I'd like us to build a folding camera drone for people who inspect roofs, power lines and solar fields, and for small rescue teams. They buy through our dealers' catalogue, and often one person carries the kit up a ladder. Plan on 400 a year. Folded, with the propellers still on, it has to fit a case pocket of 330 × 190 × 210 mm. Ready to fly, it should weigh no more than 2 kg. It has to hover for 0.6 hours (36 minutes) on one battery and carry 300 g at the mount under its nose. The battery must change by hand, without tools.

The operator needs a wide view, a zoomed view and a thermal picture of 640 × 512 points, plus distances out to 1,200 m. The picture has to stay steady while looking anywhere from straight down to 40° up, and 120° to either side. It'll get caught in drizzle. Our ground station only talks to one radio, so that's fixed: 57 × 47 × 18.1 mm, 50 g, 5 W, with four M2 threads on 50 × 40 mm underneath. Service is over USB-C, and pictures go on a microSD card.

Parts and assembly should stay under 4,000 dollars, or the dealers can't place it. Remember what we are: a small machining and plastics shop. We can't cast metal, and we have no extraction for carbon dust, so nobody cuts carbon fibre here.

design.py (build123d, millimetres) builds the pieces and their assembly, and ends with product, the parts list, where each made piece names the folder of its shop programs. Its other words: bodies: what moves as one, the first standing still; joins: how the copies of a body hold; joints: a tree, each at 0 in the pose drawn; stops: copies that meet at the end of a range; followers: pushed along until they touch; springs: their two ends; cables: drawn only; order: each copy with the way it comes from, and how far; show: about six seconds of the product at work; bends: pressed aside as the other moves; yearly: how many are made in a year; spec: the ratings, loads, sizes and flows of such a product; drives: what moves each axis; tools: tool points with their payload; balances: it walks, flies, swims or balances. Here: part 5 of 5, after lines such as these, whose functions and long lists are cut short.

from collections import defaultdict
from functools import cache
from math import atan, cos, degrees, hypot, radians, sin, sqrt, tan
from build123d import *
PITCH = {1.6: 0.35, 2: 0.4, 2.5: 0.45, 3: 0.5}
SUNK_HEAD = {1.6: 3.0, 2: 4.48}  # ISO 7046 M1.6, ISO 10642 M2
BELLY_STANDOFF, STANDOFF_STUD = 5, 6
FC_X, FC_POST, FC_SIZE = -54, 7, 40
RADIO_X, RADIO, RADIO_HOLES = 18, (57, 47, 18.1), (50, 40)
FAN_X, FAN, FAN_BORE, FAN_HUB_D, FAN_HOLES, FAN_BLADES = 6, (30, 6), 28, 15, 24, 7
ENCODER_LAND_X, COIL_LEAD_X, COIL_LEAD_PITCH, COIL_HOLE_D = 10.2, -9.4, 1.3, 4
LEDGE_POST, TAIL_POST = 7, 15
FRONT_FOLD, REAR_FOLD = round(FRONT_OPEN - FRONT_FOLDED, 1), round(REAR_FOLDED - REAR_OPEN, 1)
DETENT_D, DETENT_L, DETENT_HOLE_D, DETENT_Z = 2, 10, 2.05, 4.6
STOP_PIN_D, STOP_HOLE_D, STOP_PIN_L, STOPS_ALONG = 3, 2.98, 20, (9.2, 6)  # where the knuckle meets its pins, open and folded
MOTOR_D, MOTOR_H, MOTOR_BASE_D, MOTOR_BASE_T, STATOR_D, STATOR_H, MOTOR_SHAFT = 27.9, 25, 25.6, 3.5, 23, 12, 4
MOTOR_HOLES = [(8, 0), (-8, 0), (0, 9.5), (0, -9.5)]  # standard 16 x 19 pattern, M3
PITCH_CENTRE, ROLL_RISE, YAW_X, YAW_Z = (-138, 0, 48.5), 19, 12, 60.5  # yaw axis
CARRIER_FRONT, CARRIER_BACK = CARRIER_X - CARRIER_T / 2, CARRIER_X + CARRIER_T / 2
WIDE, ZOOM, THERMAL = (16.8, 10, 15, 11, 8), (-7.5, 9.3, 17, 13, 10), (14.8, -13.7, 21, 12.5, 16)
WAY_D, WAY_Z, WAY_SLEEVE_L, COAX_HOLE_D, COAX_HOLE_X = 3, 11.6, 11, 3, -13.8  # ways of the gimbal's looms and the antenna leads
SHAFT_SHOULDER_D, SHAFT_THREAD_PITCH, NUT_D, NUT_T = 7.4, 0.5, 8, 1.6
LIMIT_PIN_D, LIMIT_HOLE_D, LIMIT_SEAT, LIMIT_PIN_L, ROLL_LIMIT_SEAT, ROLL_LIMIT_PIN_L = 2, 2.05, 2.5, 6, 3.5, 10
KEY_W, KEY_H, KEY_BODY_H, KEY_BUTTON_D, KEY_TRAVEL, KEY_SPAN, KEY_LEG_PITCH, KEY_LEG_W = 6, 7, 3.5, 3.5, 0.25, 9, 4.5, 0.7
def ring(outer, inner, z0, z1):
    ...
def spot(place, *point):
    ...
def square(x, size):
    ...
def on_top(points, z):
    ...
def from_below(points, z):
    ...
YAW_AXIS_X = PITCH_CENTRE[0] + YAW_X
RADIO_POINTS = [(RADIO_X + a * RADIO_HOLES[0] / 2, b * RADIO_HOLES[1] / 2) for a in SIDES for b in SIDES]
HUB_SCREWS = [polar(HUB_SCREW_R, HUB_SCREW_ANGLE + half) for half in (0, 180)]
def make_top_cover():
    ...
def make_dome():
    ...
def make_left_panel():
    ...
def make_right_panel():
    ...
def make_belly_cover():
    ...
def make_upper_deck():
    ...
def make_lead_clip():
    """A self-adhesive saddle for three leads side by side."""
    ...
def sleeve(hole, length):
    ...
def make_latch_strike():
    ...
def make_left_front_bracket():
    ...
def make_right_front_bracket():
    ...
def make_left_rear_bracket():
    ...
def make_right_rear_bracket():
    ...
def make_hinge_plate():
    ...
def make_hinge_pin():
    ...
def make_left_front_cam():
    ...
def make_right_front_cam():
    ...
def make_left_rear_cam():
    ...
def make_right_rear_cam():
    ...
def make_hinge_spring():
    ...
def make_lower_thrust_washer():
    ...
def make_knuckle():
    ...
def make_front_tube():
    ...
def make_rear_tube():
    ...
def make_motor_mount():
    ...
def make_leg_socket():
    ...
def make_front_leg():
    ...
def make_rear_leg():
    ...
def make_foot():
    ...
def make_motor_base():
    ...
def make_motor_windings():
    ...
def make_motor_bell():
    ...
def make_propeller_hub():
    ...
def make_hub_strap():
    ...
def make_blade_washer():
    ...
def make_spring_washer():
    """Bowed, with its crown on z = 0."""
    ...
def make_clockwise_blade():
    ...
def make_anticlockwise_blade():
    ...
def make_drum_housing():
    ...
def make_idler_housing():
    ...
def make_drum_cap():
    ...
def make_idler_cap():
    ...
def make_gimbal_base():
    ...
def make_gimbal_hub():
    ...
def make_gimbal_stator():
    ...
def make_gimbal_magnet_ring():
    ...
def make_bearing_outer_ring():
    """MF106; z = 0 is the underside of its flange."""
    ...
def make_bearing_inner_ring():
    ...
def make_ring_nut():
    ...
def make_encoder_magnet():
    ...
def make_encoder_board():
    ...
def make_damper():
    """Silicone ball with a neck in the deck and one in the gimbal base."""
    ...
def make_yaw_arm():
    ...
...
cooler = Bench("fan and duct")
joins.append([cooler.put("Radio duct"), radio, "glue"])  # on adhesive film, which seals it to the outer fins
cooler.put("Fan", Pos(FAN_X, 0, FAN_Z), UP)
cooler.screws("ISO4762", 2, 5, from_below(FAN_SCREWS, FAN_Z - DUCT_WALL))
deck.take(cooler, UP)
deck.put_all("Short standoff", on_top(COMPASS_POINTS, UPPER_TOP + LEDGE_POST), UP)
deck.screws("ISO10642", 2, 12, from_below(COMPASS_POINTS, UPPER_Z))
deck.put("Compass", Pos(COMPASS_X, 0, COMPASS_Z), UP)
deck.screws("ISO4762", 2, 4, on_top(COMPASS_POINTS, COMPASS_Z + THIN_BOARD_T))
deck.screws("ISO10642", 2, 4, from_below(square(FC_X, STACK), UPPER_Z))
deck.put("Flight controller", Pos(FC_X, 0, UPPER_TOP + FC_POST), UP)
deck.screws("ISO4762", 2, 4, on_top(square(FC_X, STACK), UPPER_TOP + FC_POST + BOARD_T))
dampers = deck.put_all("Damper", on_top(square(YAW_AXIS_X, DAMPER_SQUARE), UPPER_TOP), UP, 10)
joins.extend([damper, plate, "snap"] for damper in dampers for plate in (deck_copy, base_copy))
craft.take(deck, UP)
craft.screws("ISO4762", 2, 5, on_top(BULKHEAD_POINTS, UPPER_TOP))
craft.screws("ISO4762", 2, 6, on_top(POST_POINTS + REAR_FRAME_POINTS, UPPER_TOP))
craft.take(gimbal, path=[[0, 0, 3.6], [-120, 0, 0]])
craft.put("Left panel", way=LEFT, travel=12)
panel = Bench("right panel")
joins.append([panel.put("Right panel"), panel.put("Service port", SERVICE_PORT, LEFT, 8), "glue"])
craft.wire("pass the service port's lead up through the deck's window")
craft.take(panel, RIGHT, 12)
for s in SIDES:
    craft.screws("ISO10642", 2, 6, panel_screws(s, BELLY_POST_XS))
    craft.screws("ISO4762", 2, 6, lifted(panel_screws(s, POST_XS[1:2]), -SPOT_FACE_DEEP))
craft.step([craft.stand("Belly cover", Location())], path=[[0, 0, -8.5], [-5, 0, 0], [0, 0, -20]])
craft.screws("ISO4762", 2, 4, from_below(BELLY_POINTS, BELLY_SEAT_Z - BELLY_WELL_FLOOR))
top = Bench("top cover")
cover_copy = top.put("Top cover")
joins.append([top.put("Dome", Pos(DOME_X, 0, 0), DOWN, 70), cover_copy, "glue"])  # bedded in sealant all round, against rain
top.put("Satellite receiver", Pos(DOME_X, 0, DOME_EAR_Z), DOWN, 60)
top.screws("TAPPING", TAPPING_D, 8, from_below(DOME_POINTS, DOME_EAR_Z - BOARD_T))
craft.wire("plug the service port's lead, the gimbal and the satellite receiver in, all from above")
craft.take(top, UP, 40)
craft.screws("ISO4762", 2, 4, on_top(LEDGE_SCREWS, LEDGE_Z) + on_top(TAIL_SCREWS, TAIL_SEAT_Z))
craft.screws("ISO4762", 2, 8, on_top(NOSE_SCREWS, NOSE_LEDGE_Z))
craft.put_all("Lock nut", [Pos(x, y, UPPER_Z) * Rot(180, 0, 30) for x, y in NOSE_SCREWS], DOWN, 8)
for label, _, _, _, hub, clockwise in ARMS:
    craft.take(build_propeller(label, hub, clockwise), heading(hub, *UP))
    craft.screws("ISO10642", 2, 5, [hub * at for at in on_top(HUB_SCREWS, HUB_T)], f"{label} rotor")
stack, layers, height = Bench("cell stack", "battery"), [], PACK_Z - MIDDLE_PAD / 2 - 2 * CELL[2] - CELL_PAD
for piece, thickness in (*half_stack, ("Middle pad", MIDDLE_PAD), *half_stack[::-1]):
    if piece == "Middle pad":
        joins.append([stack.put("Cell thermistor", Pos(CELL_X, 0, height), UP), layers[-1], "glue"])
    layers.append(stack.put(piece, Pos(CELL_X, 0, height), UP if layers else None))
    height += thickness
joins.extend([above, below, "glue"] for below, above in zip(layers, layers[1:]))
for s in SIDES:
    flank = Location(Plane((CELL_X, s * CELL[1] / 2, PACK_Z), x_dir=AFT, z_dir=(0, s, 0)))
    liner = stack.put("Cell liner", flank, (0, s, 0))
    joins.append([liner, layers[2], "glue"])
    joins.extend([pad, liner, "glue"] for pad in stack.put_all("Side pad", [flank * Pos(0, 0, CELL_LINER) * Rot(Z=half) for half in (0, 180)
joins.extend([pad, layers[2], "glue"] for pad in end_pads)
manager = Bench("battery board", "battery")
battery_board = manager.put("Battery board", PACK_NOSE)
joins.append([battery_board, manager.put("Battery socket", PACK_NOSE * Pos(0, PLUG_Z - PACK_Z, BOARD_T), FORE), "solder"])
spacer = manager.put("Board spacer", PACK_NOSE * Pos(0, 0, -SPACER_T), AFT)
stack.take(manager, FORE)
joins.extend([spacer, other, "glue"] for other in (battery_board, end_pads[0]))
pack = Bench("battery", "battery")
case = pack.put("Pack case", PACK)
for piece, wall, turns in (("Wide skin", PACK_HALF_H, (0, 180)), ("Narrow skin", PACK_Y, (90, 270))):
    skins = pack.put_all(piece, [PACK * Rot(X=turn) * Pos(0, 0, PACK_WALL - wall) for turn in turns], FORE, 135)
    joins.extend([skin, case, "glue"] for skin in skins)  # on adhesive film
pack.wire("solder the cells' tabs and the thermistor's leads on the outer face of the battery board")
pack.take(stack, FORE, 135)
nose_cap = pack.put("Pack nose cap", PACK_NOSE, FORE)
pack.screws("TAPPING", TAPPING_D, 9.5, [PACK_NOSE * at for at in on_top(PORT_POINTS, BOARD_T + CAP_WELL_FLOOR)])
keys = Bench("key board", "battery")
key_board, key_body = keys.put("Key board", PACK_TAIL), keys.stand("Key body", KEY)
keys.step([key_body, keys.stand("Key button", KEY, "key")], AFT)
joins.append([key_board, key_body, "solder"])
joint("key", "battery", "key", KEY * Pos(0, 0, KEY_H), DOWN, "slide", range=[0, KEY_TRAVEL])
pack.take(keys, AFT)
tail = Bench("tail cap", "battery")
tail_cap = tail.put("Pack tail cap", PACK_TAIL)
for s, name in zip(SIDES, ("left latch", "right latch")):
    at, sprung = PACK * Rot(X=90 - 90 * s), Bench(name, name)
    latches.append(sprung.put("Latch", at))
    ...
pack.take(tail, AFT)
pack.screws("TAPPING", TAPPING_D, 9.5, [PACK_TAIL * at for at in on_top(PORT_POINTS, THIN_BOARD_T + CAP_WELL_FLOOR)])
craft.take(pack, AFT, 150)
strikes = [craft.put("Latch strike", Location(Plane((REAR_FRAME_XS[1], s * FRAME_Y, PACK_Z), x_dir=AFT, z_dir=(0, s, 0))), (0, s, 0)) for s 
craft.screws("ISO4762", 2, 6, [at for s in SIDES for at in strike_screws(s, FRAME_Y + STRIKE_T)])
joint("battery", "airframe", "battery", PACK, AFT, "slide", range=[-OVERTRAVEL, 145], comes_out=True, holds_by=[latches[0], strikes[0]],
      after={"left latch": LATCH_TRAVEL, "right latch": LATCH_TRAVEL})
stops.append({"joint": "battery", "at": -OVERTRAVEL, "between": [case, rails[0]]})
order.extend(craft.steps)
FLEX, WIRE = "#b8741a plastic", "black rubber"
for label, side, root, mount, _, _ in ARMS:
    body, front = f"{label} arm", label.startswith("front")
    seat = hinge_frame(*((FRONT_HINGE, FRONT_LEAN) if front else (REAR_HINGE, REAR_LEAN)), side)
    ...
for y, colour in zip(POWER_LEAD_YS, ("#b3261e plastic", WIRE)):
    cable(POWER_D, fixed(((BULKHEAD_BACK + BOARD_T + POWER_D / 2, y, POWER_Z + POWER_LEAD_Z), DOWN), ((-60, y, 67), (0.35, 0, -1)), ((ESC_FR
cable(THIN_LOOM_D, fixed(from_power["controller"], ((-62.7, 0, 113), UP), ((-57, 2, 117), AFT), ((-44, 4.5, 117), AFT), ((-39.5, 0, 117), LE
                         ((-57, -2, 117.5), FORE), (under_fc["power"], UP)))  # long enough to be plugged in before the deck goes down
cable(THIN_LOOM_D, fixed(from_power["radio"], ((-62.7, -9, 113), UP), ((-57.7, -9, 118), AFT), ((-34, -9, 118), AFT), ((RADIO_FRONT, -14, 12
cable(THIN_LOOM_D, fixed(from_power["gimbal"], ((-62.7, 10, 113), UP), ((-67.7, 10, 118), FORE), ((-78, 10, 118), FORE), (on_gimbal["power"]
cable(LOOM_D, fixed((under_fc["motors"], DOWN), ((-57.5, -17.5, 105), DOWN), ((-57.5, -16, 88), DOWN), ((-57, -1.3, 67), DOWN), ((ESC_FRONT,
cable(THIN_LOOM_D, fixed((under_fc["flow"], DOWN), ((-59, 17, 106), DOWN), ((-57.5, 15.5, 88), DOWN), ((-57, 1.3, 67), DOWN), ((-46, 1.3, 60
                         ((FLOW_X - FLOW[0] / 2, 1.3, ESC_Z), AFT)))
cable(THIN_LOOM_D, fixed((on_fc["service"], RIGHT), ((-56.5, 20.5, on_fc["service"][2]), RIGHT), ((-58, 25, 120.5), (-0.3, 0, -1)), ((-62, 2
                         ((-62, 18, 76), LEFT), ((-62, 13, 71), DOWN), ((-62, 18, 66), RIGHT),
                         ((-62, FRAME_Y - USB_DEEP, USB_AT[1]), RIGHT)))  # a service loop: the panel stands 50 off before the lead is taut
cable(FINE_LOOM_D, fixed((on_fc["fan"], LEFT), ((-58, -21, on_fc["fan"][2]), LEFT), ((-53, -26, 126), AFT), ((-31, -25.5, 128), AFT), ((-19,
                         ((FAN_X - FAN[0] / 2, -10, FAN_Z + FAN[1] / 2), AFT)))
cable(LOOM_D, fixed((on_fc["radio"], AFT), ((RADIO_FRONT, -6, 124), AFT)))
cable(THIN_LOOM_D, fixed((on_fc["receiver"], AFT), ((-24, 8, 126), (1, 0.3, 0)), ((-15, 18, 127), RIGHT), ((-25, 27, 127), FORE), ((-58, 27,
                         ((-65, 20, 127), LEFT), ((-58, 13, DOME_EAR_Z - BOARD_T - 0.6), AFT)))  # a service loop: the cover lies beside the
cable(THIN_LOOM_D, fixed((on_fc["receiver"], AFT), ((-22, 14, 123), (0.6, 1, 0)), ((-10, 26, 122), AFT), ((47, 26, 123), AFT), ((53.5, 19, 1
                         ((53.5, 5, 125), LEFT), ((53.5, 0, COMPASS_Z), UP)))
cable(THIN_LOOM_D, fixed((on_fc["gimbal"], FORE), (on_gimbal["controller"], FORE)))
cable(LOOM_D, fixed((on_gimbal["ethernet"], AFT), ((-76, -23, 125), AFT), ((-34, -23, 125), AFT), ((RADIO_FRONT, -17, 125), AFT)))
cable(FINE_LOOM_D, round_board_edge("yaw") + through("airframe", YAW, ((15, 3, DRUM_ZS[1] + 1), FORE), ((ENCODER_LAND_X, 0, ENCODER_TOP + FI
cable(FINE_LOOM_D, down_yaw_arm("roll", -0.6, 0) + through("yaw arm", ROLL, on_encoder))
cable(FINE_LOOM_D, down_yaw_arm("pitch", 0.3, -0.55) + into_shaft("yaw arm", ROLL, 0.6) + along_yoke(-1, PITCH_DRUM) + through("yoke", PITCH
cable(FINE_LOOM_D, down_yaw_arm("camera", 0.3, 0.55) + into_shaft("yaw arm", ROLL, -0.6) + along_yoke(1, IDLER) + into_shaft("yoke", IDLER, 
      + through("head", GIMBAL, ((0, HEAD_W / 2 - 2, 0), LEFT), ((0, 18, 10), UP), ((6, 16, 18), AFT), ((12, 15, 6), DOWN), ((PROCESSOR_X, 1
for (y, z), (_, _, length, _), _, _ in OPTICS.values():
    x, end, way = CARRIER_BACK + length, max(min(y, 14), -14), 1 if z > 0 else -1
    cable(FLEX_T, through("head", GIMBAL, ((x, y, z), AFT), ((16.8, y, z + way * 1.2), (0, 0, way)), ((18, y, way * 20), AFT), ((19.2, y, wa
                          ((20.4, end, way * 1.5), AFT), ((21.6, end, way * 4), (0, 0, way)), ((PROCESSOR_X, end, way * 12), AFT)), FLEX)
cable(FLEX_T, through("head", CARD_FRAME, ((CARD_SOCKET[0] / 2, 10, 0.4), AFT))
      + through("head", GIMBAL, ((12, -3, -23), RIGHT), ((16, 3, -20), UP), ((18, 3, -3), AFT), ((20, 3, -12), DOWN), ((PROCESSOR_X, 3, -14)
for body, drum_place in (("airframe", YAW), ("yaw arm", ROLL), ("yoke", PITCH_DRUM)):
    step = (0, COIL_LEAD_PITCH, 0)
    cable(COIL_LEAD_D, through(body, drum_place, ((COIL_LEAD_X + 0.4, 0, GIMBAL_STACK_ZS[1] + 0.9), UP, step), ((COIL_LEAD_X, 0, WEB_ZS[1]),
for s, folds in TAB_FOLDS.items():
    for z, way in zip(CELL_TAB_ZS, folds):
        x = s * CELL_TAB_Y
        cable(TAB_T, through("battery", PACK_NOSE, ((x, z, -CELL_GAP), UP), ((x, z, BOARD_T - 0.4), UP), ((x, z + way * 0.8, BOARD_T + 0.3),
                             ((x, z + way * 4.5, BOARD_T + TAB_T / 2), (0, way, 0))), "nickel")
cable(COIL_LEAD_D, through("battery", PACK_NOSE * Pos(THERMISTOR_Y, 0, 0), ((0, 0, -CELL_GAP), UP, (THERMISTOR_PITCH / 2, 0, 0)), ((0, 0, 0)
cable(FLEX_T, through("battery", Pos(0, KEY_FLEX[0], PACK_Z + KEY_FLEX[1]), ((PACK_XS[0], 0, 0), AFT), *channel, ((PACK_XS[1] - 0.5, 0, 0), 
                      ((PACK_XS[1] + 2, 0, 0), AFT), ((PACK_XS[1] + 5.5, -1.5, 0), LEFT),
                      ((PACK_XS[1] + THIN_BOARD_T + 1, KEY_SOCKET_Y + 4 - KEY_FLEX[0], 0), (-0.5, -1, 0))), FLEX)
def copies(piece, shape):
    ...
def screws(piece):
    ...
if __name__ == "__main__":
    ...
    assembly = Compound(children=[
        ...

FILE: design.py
        *copies("Left rear bracket", make_left_rear_bracket()),  # Left rear bracket
        *copies("Stop pin", make_dowel(STOP_PIN_D, STOP_PIN_L)),  # Stop pin
        *copies("Knuckle", make_knuckle()),  # Knuckle
        *copies("Rear tube", make_rear_tube()),  # Rear tube
        *copies("Motor mount", make_motor_mount()),  # Motor mount
        *copies("Motor base", make_motor_base()),  # Motor base
        *copies("Motor bell", make_motor_bell()),  # Motor bell
        *copies("Motor windings", make_motor_windings()),  # Motor windings
        *copies("Leg socket", make_leg_socket()),  # Leg socket
        *copies("Rear leg", make_rear_leg()),  # Rear leg
        *copies("Foot", make_foot()),  # Foot
        *copies("Hinge spring", make_hinge_spring()),  # Hinge spring
        *copies("Left rear cam", make_left_rear_cam()),  # Left rear cam
        *copies("Right rear cam", make_right_rear_cam()),  # Right rear cam
        *copies("Lower thrust washer", make_lower_thrust_washer()),  # Lower thrust washer
        *copies("Cross pin", make_dowel(DETENT_D, DETENT_L)),  # Cross pin
        *copies("Hinge pin", make_hinge_pin()),  # Hinge pin
        *copies("Hinge plate", make_hinge_plate()),  # Hinge plate
        *copies("Right rear bracket", make_right_rear_bracket()),  # Right rear bracket
        *copies("Left front bracket", make_left_front_bracket()),  # Left front bracket
        *copies("Front tube", make_front_tube()),  # Front tube
        *copies("Front leg", make_front_leg()),  # Front leg
        *copies("Leg antenna", make_leg_antenna()),  # Leg antenna
        *copies("Left front cam", make_left_front_cam()),  # Left front cam
        *copies("Right front cam", make_right_front_cam()),  # Right front cam
        *copies("Right front bracket", make_right_front_bracket()),  # Right front bracket
        *copies("Motor plug", make_motor_plug()),  # Motor plug
        *copies("Lead clip", make_lead_clip()),  # Lead clip
        *copies("Camera carrier", make_camera_carrier()),  # Camera carrier
        *copies("Wide camera", make_optic("wide")),  # Wide camera
        *copies("Zoom camera", make_optic("zoom")),  # Zoom camera
        *copies("Thermal camera", make_optic("thermal")),  # Thermal camera
        *copies("Rangefinder", make_optic("ranger")),  # Rangefinder
        *copies("Head shell", make_head_shell()),  # Head shell
        *copies("Wide window", make_window(WIDE[3])),  # Wide window
        *copies("Zoom window", make_window(ZOOM[3])),  # Zoom window
        *copies("Thermal window", make_window(THERMAL[3])),  # Thermal window
        *copies("Rangefinder window", make_ranger_window()),  # Rangefinder window
        *copies("Card socket", make_card_socket()),  # Card socket
        *copies("Head back", make_head_back()),  # Head back
        *copies("Video processor", make_video_processor()),  # Video processor
        *copies("Card door", make_card_door()),  # Card door
        *copies("Head lid", make_head_lid()),  # Head lid
        *copies("Gimbal hub", make_gimbal_hub()),  # Gimbal hub
        *copies("Gimbal magnet ring", make_gimbal_magnet_ring()),  # Gimbal magnet ring
        *copies("Limit pin", make_dowel(LIMIT_PIN_D, LIMIT_PIN_L)),  # Limit pin
        *copies("Yoke", make_yoke()),  # Yoke
        *copies("Roll limit pin", make_dowel(LIMIT_PIN_D, ROLL_LIMIT_PIN_L)),  # Roll limit pin
        *copies("Drum housing", make_drum_housing()),  # Drum housing
        *copies("Bearing outer ring", make_bearing_outer_ring()),  # Bearing outer ring
        *copies("Bearing inner ring", make_bearing_inner_ring()),  # Bearing inner ring
        *copies("Gimbal stator", make_gimbal_stator()),  # Gimbal stator
        *copies("Coil grommet", sleeve(COIL_HOLE_D, 1.7)),  # Coil grommet
        *copies("Encoder board", make_encoder_board()),  # Encoder board
        *copies("Flex grommet", sleeve(WAY_D, WAY_SLEEVE_L)),  # Flex grommet
        *copies("Ring nut", make_ring_nut()),  # Ring nut
        *copies("Encoder magnet", make_encoder_magnet()),  # Encoder magnet
        *copies("Drum cap", make_drum_cap()),  # Drum cap
        *copies("Idler housing", make_idler_housing()),  # Idler housing
        *copies("Idler cap", make_idler_cap()),  # Idler cap
        *copies("Yaw arm", make_yaw_arm()),  # Yaw arm
        *copies("Gimbal base", make_gimbal_base()),  # Gimbal base
        *copies("Gimbal board", make_gimbal_board()),  # Gimbal board
        *copies("Upper deck", make_upper_deck()),  # Upper deck
        *copies("Short standoff", make_hexagon(4, LEDGE_POST)),  # Short standoff
        *copies("Long standoff", make_hexagon(4, TAIL_POST)),  # Long standoff
        *copies("Soft standoff", ring(5, 2, 0, FC_POST)),  # Soft standoff
        *copies("Radio", make_radio()),  # Radio
        *copies("Radio duct", make_radio_duct()),  # Radio duct
        *copies("Fan", make_fan()),  # Fan
        *copies("Compass", make_compass()),  # Compass
        *copies("Flight controller", make_flight_controller()),  # Flight controller
        *copies("Damper", make_damper()),  # Damper
        *copies("Left panel", make_left_panel()),  # Left panel
        *copies("Right panel", make_right_panel()),  # Right panel
        *copies("Service port", make_service_port()),  # Service port
        *copies("Belly cover", make_belly_cover()),  # Belly cover
        *copies("Top cover", make_top_cover()),  # Top cover
        *copies("Dome", make_dome()),  # Dome
        *copies("Satellite receiver", make_satellite_receiver()),  # Satellite receiver
        *copies("Lock nut", make_lock_nut()),  # Lock nut
        *copies("Propeller hub", make_propeller_hub()),  # Propeller hub
        *copies("Blade washer", make_blade_washer()),  # Blade washer
        *copies("Spring washer", make_spring_washer()),  # Spring washer
        *copies("Anticlockwise blade", make_anticlockwise_blade()),  # Anticlockwise blade
        *copies("Hub strap", make_hub_strap()),  # Hub strap
        *copies("Clockwise blade", make_clockwise_blade()),  # Clockwise blade
        *copies("Pack case", make_pack_case()),  # Pack case
        *copies("Wide skin", make_wide_skin()),  # Wide skin
        *copies("Narrow skin", make_narrow_skin()),  # Narrow skin
        *copies("Cell pad", make_cell_pad()),  # Cell pad
        *copies("Cell", make_cell()),  # Cell
        *copies("Cell thermistor", make_cell_thermistor()),  # Cell thermistor
        *copies("Middle pad", make_middle_pad()),  # Middle pad

        *copies("Cell liner", make_cell_liner()),  # Cell liner
        *copies("Side pad", make_side_pad()),  # Side pad
        *copies("End pad", make_end_pad()),  # End pad
        *copies("Battery board", make_battery_board()),  # Battery board
        *copies("Battery socket", make_battery_socket()),  # Battery socket
        *copies("Board spacer", make_board_spacer()),  # Board spacer
        *copies("Pack nose cap", make_pack_nose_cap()),  # Pack nose cap
        *copies("Key board", make_key_board()),  # Key board
        *copies("Key body", make_key_body()),  # Key body
        *copies("Key button", make_key_button()),  # Key button
        *copies("Pack tail cap", make_pack_tail_cap()),  # Pack tail cap
        *copies("Latch", make_latch()),  # Latch
        *copies("Latch spring", make_latch_spring()),  # Latch spring
        *copies("Latch strike", make_latch_strike()),  # Latch strike
        *screws("Button screw M2.5x8"),  # Button screw M2.5x8
        *screws("Button screw M3x10"),  # Button screw M3x10
        *screws("Button screw M3x6"),  # Button screw M3x6
        *screws("Cap screw M1.6x2.5"),  # Cap screw M1.6x2.5
        *screws("Cap screw M1.6x5"),  # Cap screw M1.6x5
        *screws("Cap screw M1.6x6"),  # Cap screw M1.6x6
        *screws("Cap screw M2x3"),  # Cap screw M2x3
        *screws("Cap screw M2x4"),  # Cap screw M2x4
        *screws("Cap screw M2x5"),  # Cap screw M2x5
        *screws("Cap screw M2x6"),  # Cap screw M2x6
        *screws("Cap screw M2x8"),  # Cap screw M2x8
        *screws("Countersunk screw M1.6x3"),  # Countersunk screw M1.6x3
        *screws("Countersunk screw M1.6x4"),  # Countersunk screw M1.6x4
        *screws("Countersunk screw M2x10"),  # Countersunk screw M2x10
        *screws("Countersunk screw M2x12"),  # Countersunk screw M2x12
        *screws("Countersunk screw M2x4"),  # Countersunk screw M2x4
        *screws("Countersunk screw M2x5"),  # Countersunk screw M2x5
        *screws("Countersunk screw M2x6"),  # Countersunk screw M2x6
        *screws("Tapping screw 2.2x8"),  # Tapping screw 2.2x8
        *screws("Tapping screw 2.2x9.5"),  # Tapping screw 2.2x9.5
    ])

BLUE, BLACK, GREY = "#3a4558 plastic", "#1d1d1f plastic", "#353437 plastic"
BLACK_METAL, GREY_METAL = "#232325 anodised aluminium", "#39383b anodised aluminium"
ALUMINIUM, STRONG_ALUMINIUM, CASE_STEEL = "aluminium 6061-T6", "aluminium 7075-T6", "case-hardening steel 16MnCr5"


def made(name, material, finish, **more):
    return {name: {"folder": name.lower().replace(" ", "_"), "material": material, "finish": finish, **more}}


def bought(name, what, material, finish, grams, **more):
    return {name: {"bought": what, "material": material, "finish": finish, "grams": grams, **more}}


def dowel(name, d, length):
    return bought(name, f"hardened dowel pin {d} m6 x {length}, steel, ISO 8734", "hardened steel, 60 HRC", "blackened steel", round(0.0062 * d * d * length, 2))


def threads(ats, size, depth, male=False, pitch=None):
    return [{"male": male, "d": size, "pitch": pitch or PITCH[size], "from": xyz(at.position), "to": xyz(spot(at, 0, 0, -depth))} for at in ats]


def screw_entry(standard, size, length):
    if standard == "ISO7046":
        sunk = (SUNK_HEAD[size] - size) / 2
        return {"bought": f"countersunk screw ISO 7046 M{size} x {length}", "material": "stainless steel", "finish": "blackened steel", "grams": round(0.03 + 0.012 * length, 2),
                "threads": threads([Pos(0, 0, -sunk)], size, length - sunk, male=True)}
    return {"bought": f"{standard} {'' if standard == 'TAPPING' else 'M'}{size}x{length}", "finish": "blackened steel"}


MOTOR = "brushless outrunner motor 2312, 800 KV, 16.8 V, 20 A"
GIMBAL_MOTOR = "frameless gimbal motor 2003, 12 slots, 14 poles, 16.8 V, 1.5 A, 0.05 N m peak"
KEY_SWITCH = f"tactile switch 6 x 6 x {KEY_H}, surface mount, 1.6 N"
THERMAL_CAMERA = "thermal camera core 640 x 512, 21 x 21, with a sealed 13 mm f/1.2 germanium lens, 5 V 0.8 W"
GIMBAL_BEARING = "flanged ball bearing MF106, 6 x 10 x 2.5"
LABELS, TURNS = [arm[0] for arm in ARMS], 720
SCAN = [{"yaw": 75, "pitch": -45, "roll": 20}, {"yaw": -75, "pitch": -20, "roll": -20}, {"yaw": 0, "pitch": -90, "roll": 0}, {"pitch": 0}]
show = [{"move": {**{f"{label} rotor": TURNS * k for label in LABELS}, **aim}, "seconds": 1.1, "steady": True} for k, aim in enumerate(SCAN, 1)]
show += [{"move": {name: value + TURNS * len(SCAN) * name.endswith("rotor") for label in LABELS for name, value in stowed(label).items()}, "seconds": 0.7},
         {"move": {f"{label} fold": REAR_FOLD for label in LABELS[:2]}, "seconds": 0.8}, {"move": {f"{label} fold": FRONT_FOLD for label in LABELS[2:]}, "seconds": 0.8}]
product = {
    "name": "Folding inspection quadcopter with a four-sensor gimbal",
    "yearly": 400,
    "pieces": {
        **made("Top cover", "PC-ABS", BLUE), **made("Left panel", "PC-ABS", BLUE), **made("Right panel", "PC-ABS", BLUE), **made("Belly cover", "PC-ABS", BLUE),
        **made("Dome", "ASA", GREY),
        **made("Lower deck", "phenolic laminate", GREY), **made("Upper deck", "phenolic laminate", GREY),
        **made("Front bulkhead", STRONG_ALUMINIUM, GREY_METAL), **made("Middle frame", STRONG_ALUMINIUM, GREY_METAL), **made("Tail frame", STRONG_ALUMINIUM, GREY_METAL),
        **made("Post", "PA6-GF30", BLACK), **made("Battery rail", ALUMINIUM, BLACK_METAL), **made("Latch strike", ALUMINIUM, "#3a4558 anodised aluminium"),
        **made("Left front bracket", STRONG_ALUMINIUM, GREY_METAL), **made("Right front bracket", STRONG_ALUMINIUM, GREY_METAL),
        **made("Left rear bracket", STRONG_ALUMINIUM, GREY_METAL), **made("Right rear bracket", STRONG_ALUMINIUM, GREY_METAL),
        **made("Hinge pin", CASE_STEEL, "blackened steel"), **made("Hinge plate", "alloy steel 42CrMo4", "blackened steel"),
        **made("Left front cam", CASE_STEEL, "blackened steel"), **made("Right front cam", CASE_STEEL, "blackened steel"),
        **made("Left rear cam", CASE_STEEL, "blackened steel"), **made("Right rear cam", CASE_STEEL, "blackened steel"), **made("Hinge spring", "spring steel", "steel"),
        **made("Knuckle", STRONG_ALUMINIUM, BLACK_METAL), **made("Motor mount", "PA6-GF30", BLACK),
        **made("Leg socket", "PA6-GF30", BLACK), **made("Front leg", "PA6-GF30", BLACK), **made("Rear leg", "PA6-GF30", BLACK), **made("Foot", "rubber EPDM", "black rubber"),
        **made("Propeller hub", ALUMINIUM, BLACK_METAL), **made("Hub strap", ALUMINIUM, BLACK_METAL),
        **made("Clockwise blade", "PA6-GF30", BLACK), **made("Anticlockwise blade", "PA6-GF30", BLACK),
        **made("Blade washer", "acetal (POM)", BLACK), **made("Lower thrust washer", "acetal (POM)", BLACK),
        **made("Gimbal base", ALUMINIUM, GREY_METAL), **made("Yaw arm", ALUMINIUM, GREY_METAL), **made("Yoke", ALUMINIUM, GREY_METAL),
        **made("Drum housing", ALUMINIUM, GREY_METAL), **made("Drum cap", ALUMINIUM, GREY_METAL), **made("Idler housing", ALUMINIUM, GREY_METAL), **made("Idler cap", ALUMINIUM, GREY_METAL),
        **made("Gimbal hub", ALUMINIUM, GREY_METAL),
        **made("Head shell", ALUMINIUM, GREY_METAL), **made("Head back", ALUMINIUM, GREY_METAL), **made("Head lid", ALUMINIUM, GREY_METAL),
        **made("Card door", "rubber EPDM", GREY), **made("Camera carrier", ALUMINIUM, BLACK_METAL),
        **made("Pack case", "aluminium 6063-T6", GREY_METAL), **made("Cell pad", "foam", "black foam"), **made("End pad", "foam", "black foam"), **made("Cell liner", "PC", BLACK),
        **made("Wide skin", "PC V0", GREY), **made("Narrow skin", "PC V0", GREY),
        **made("Middle pad", "foam", "black foam"), **made("Side pad", "foam", "black foam"), **made("Plug gasket", "foam", "black foam"),
        **made("Board spacer", "PA12", GREY), **made("Radio duct", "PA12", GREY),
        **made("Pack nose cap", "PC-ABS V0", GREY), **made("Pack tail cap", "PC-ABS V0", GREY),
        **made("Latch", "PA12", GREY), **made("Latch spring", "stainless steel 304", "steel"),
        **made("Power board", "FR4", "green"), **made("Flight controller", "FR4", "green"), **made("Gimbal board", "FR4", "green"),
        **made("Encoder board", "FR4", "green"), **made("Battery board", "FR4", "green"), **made("Key board", "FR4", "green"),
        **bought("Front tube", "roll-wrapped carbon fibre tube 10 x 8, 139.5 long", "carbon fibre", "#4a4a4c plastic", 6.1),
        **bought("Rear tube", "roll-wrapped carbon fibre tube 10 x 8, 120.5 long", "carbon fibre", "#4a4a4c plastic", 5.3),
        **bought("Motor base", MOTOR, "aluminium 7075", BLACK_METAL, 8, threads=threads(from_below(MOTOR_HOLES, 0), 3, MOTOR_BASE_T)),
        **bought("Motor windings", MOTOR, "copper on silicon steel", "copper", 26),
        **bought("Motor bell", MOTOR, "aluminium and steel", BLACK_METAL, 21, threads=threads(on_top(HUB_SCREWS, MOTOR_H), 2, 3)),
        "Lock nut": {"bought": "ISO10511 M2"}, **dowel("Cross pin", DETENT_D, DETENT_L),
        **dowel("Stop pin", STOP_PIN_D, STOP_PIN_L), **dowel("Limit pin", LIMIT_PIN_D, LIMIT_PIN_L), **dowel("Roll limit pin", LIMIT_PIN_D, ROLL_LIMIT_PIN_L),
        **bought("Spring washer", "curved spring washer 3.8 x 7.5 x 0.15, 5 N at 0.35 high", "stainless spring steel 301", "blackened steel", 0.04, flexible=True),
        **bought("Lead clip", "self-adhesive saddle clip for flat cable, 5 wide", "PA6", BLACK, 0.06),
        **bought("Motor plug", "keyed motor plug MR30, three poles, 30 A peak", "nylon and brass", "#d9a92a plastic", 1.2),
        **bought("Coil grommet", "silicone sleeving 4 x 0.25, 1.7 long", "silicone", "black rubber", 0.01),
        **bought("Flex grommet", f"silicone sleeving {WAY_D} x 0.25, {WAY_SLEEVE_L} long", "silicone", "black rubber", 0.02),
        **bought("Short standoff", f"hexagon standoff M2 x {LEDGE_POST}, female-female, aluminium", "aluminium", "aluminium", 0.2, threads=threads([Pos(0, 0, LEDGE_POST)], 2, LEDGE_POST)),
        **bought("Long standoff", f"hexagon standoff M2 x {TAIL_POST}, female-female, aluminium", "aluminium", "aluminium", 0.45, threads=threads([Pos(0, 0, TAIL_POST)], 2, TAIL_POST)),

        **bought("Stud standoff", f"hexagon standoff M2 x {BELLY_STANDOFF}, male-female, stainless", "stainless steel", "steel", 0.55,
                 threads=threads([Pos(0, 0, BELLY_STANDOFF)], 2, BELLY_STANDOFF - 1) + threads([Pos()], 2, STANDOFF_STUD, male=True)),
        **bought("Soft standoff", f"vibration standoff M2 x {FC_POST}, two tapped brass ends", "brass", "black rubber", 0.3, threads=threads([Pos(0, 0, FC_POST)], 2, FC_POST)),
        **bought("Gimbal stator", GIMBAL_MOTOR, "copper on silicon steel", "copper", 5), **bought("Gimbal magnet ring", GIMBAL_MOTOR, "steel ring with neodymium magnets", "nickel", 4.6),
        **bought("Bearing outer ring", GIMBAL_BEARING, "bearing steel", "ground steel", 0.4), **bought("Bearing inner ring", GIMBAL_BEARING, "bearing steel", "ground steel", 0.25),
        **bought("Ring nut", "slotted ring nut M6 x 0.5, 8 across", "brass", "nickel", 0.3, threads=threads([Pos(0, 0, NUT_T)], 6, NUT_T, pitch=SHAFT_THREAD_PITCH)),
        **bought("Encoder magnet", "ring magnet 14 x 8 x 1, magnetised axially, two poles of 130 degrees on each face", "neodymium", "nickel", 0.78),
        **bought("Damper", "gimbal damper ball, silicone, 4.5 neck", "silicone", "black rubber", 0.45),
        **bought("Wide camera", "wide camera module, 1/2 inch, 48 MP, 4.49 mm f/2.8, 5 V 0.5 W", "aluminium and glass", BLACK, 5, threads=threads(optic_screws("wide", CARRIER_BACK), 1.6, 3)),
        **bought("Zoom camera", "zoom camera module, 1/2 inch, 48 MP, 15.2 to 50 mm, 5 V 1 W", "plastic and glass", BLACK, 22, threads=threads(optic_screws("zoom", CARRIER_BACK), 1.6, 3)),
        **bought("Thermal camera", THERMAL_CAMERA, "aluminium", BLACK, 20, threads=threads(optic_screws("thermal", CARRIER_BACK), 1.6, 3)),
        **bought("Rangefinder", "laser rangefinder module 1200 m, 5 V 0.5 W", "plastic and glass", BLACK, 11, threads=threads(optic_screws("ranger", CARRIER_BACK), 1.6, 3)),
        **bought("Wide window", "coated glass window 11 x 0.8", "glass", "clear", 0.2), **bought("Zoom window", "coated glass window 13 x 0.8", "glass", "clear", 0.3),
        **bought("Thermal window", THERMAL_CAMERA, "glass", "#7d8c3a plastic", 0.55),
        **bought("Rangefinder window", "infrared filter glass 26.8 x 15.8 x 0.8", "glass", "#f2f2f2 plastic", 0.85),  # clear only to the laser
        **bought("Video processor", "video processor module with Ethernet and inertial sensor, 16.8 V 3 W", "FR4", "green", 5),
        **bought("Card socket", "push-push microSD socket on a flex", "stainless steel and plastic", "steel", 0.6),
        **bought("Speed controller", "four-in-one brushless speed controller, 4 x 30 A, 16.8 V, 30.5 mm holes, MR30 sockets, coated", "FR4", "green", 19),
        **bought("Flow sensor", "optical flow and time-of-flight module, 5 V 0.3 W", "FR4", BLACK, 4),
        **bought("Radio", "video and control radio 2.4 and 5.8 GHz, 12 to 27 V, 5 W", "aluminium", BLACK_METAL, 50, threads=threads(from_below([(x - RADIO_X, y) for x, y in RADIO_POINTS], 0), 2, 4)),
        **bought("Fan", "axial fan 30 x 30 x 6 with M2 inserts, 5 V 0.5 W, 1.5 l/s in free air, 40 Pa", "PBT", BLACK, 5, threads=threads(from_below(square(0, FAN_HOLES), 0), 2, FAN[1])),
        **bought("Leg antenna", "dipole antenna 2.4 and 5.8 GHz, 3 dBi, in a foam sleeve", "plastic", BLACK, 1),
        **bought("Satellite receiver", "satellite receiver with helical antenna, 5 V 0.4 W", "FR4", "green", 17),
        **bought("Compass", "three-axis compass module, I2C, 5 V 0.02 W", "FR4", "green", 1.2),
        **bought("Service port", "USB-C panel socket with lead, 5 V", "plastic", BLACK, 1.5),
        **bought("Cell", "semi-solid lithium pouch cell, 3.7 V, 12.5 Ah, 3 C, 9.7 x 50 x 124", "lithium pouch", "aluminium", 138),
        **bought("Cell thermistor", "film NTC thermistor 10 k, B 3435, 0.5 thick, with two leads", "polyimide", FLEX, 0.1),
        **bought("Battery plug", "keyed blade battery plug, 2 power, 2 CAN and 2 presence blades, 60 A", "nylon and copper", BLACK, 4),
        **bought("Battery socket", "keyed and shrouded blade battery socket, 2 power, 2 CAN and 2 presence contacts, sprung to float 0.6, 60 A", "nylon and copper", BLACK, 4),
        **bought("Key body", KEY_SWITCH, "PA6", BLACK, 0.25), **bought("Key button", KEY_SWITCH, "acetal (POM)", GREY, 0.088),
        **{piece: screw_entry(*kind) for piece, kind in screw_kinds.items()},
    },
    "bodies": dict(bodies), "joins": joins, "joints": joints, "stops": stops, "followers": followers, "springs": springs, "drives": drives, "cables": cables, "order": order,
    "bends": [[gasket, nose_cap]],
    "tools": [{"on": "Gimbal base-1", "at": [YAW_AXIS_X, 0, PITCH_CENTRE[2] + YAW_Z], "payload_kg": 0.3}],
    "balances": True,
    "show": show,
    "spec": {"grams": 1730, "volts": 16.8, "watts": 270, "run_hours": 0.6,
             "loads": [{"on": f"Motor mount-{k}", "newtons": 13, "way": [0, 0, 1]} for k in (1, 3)]},  # peak thrust of a rear and a front rotor
}
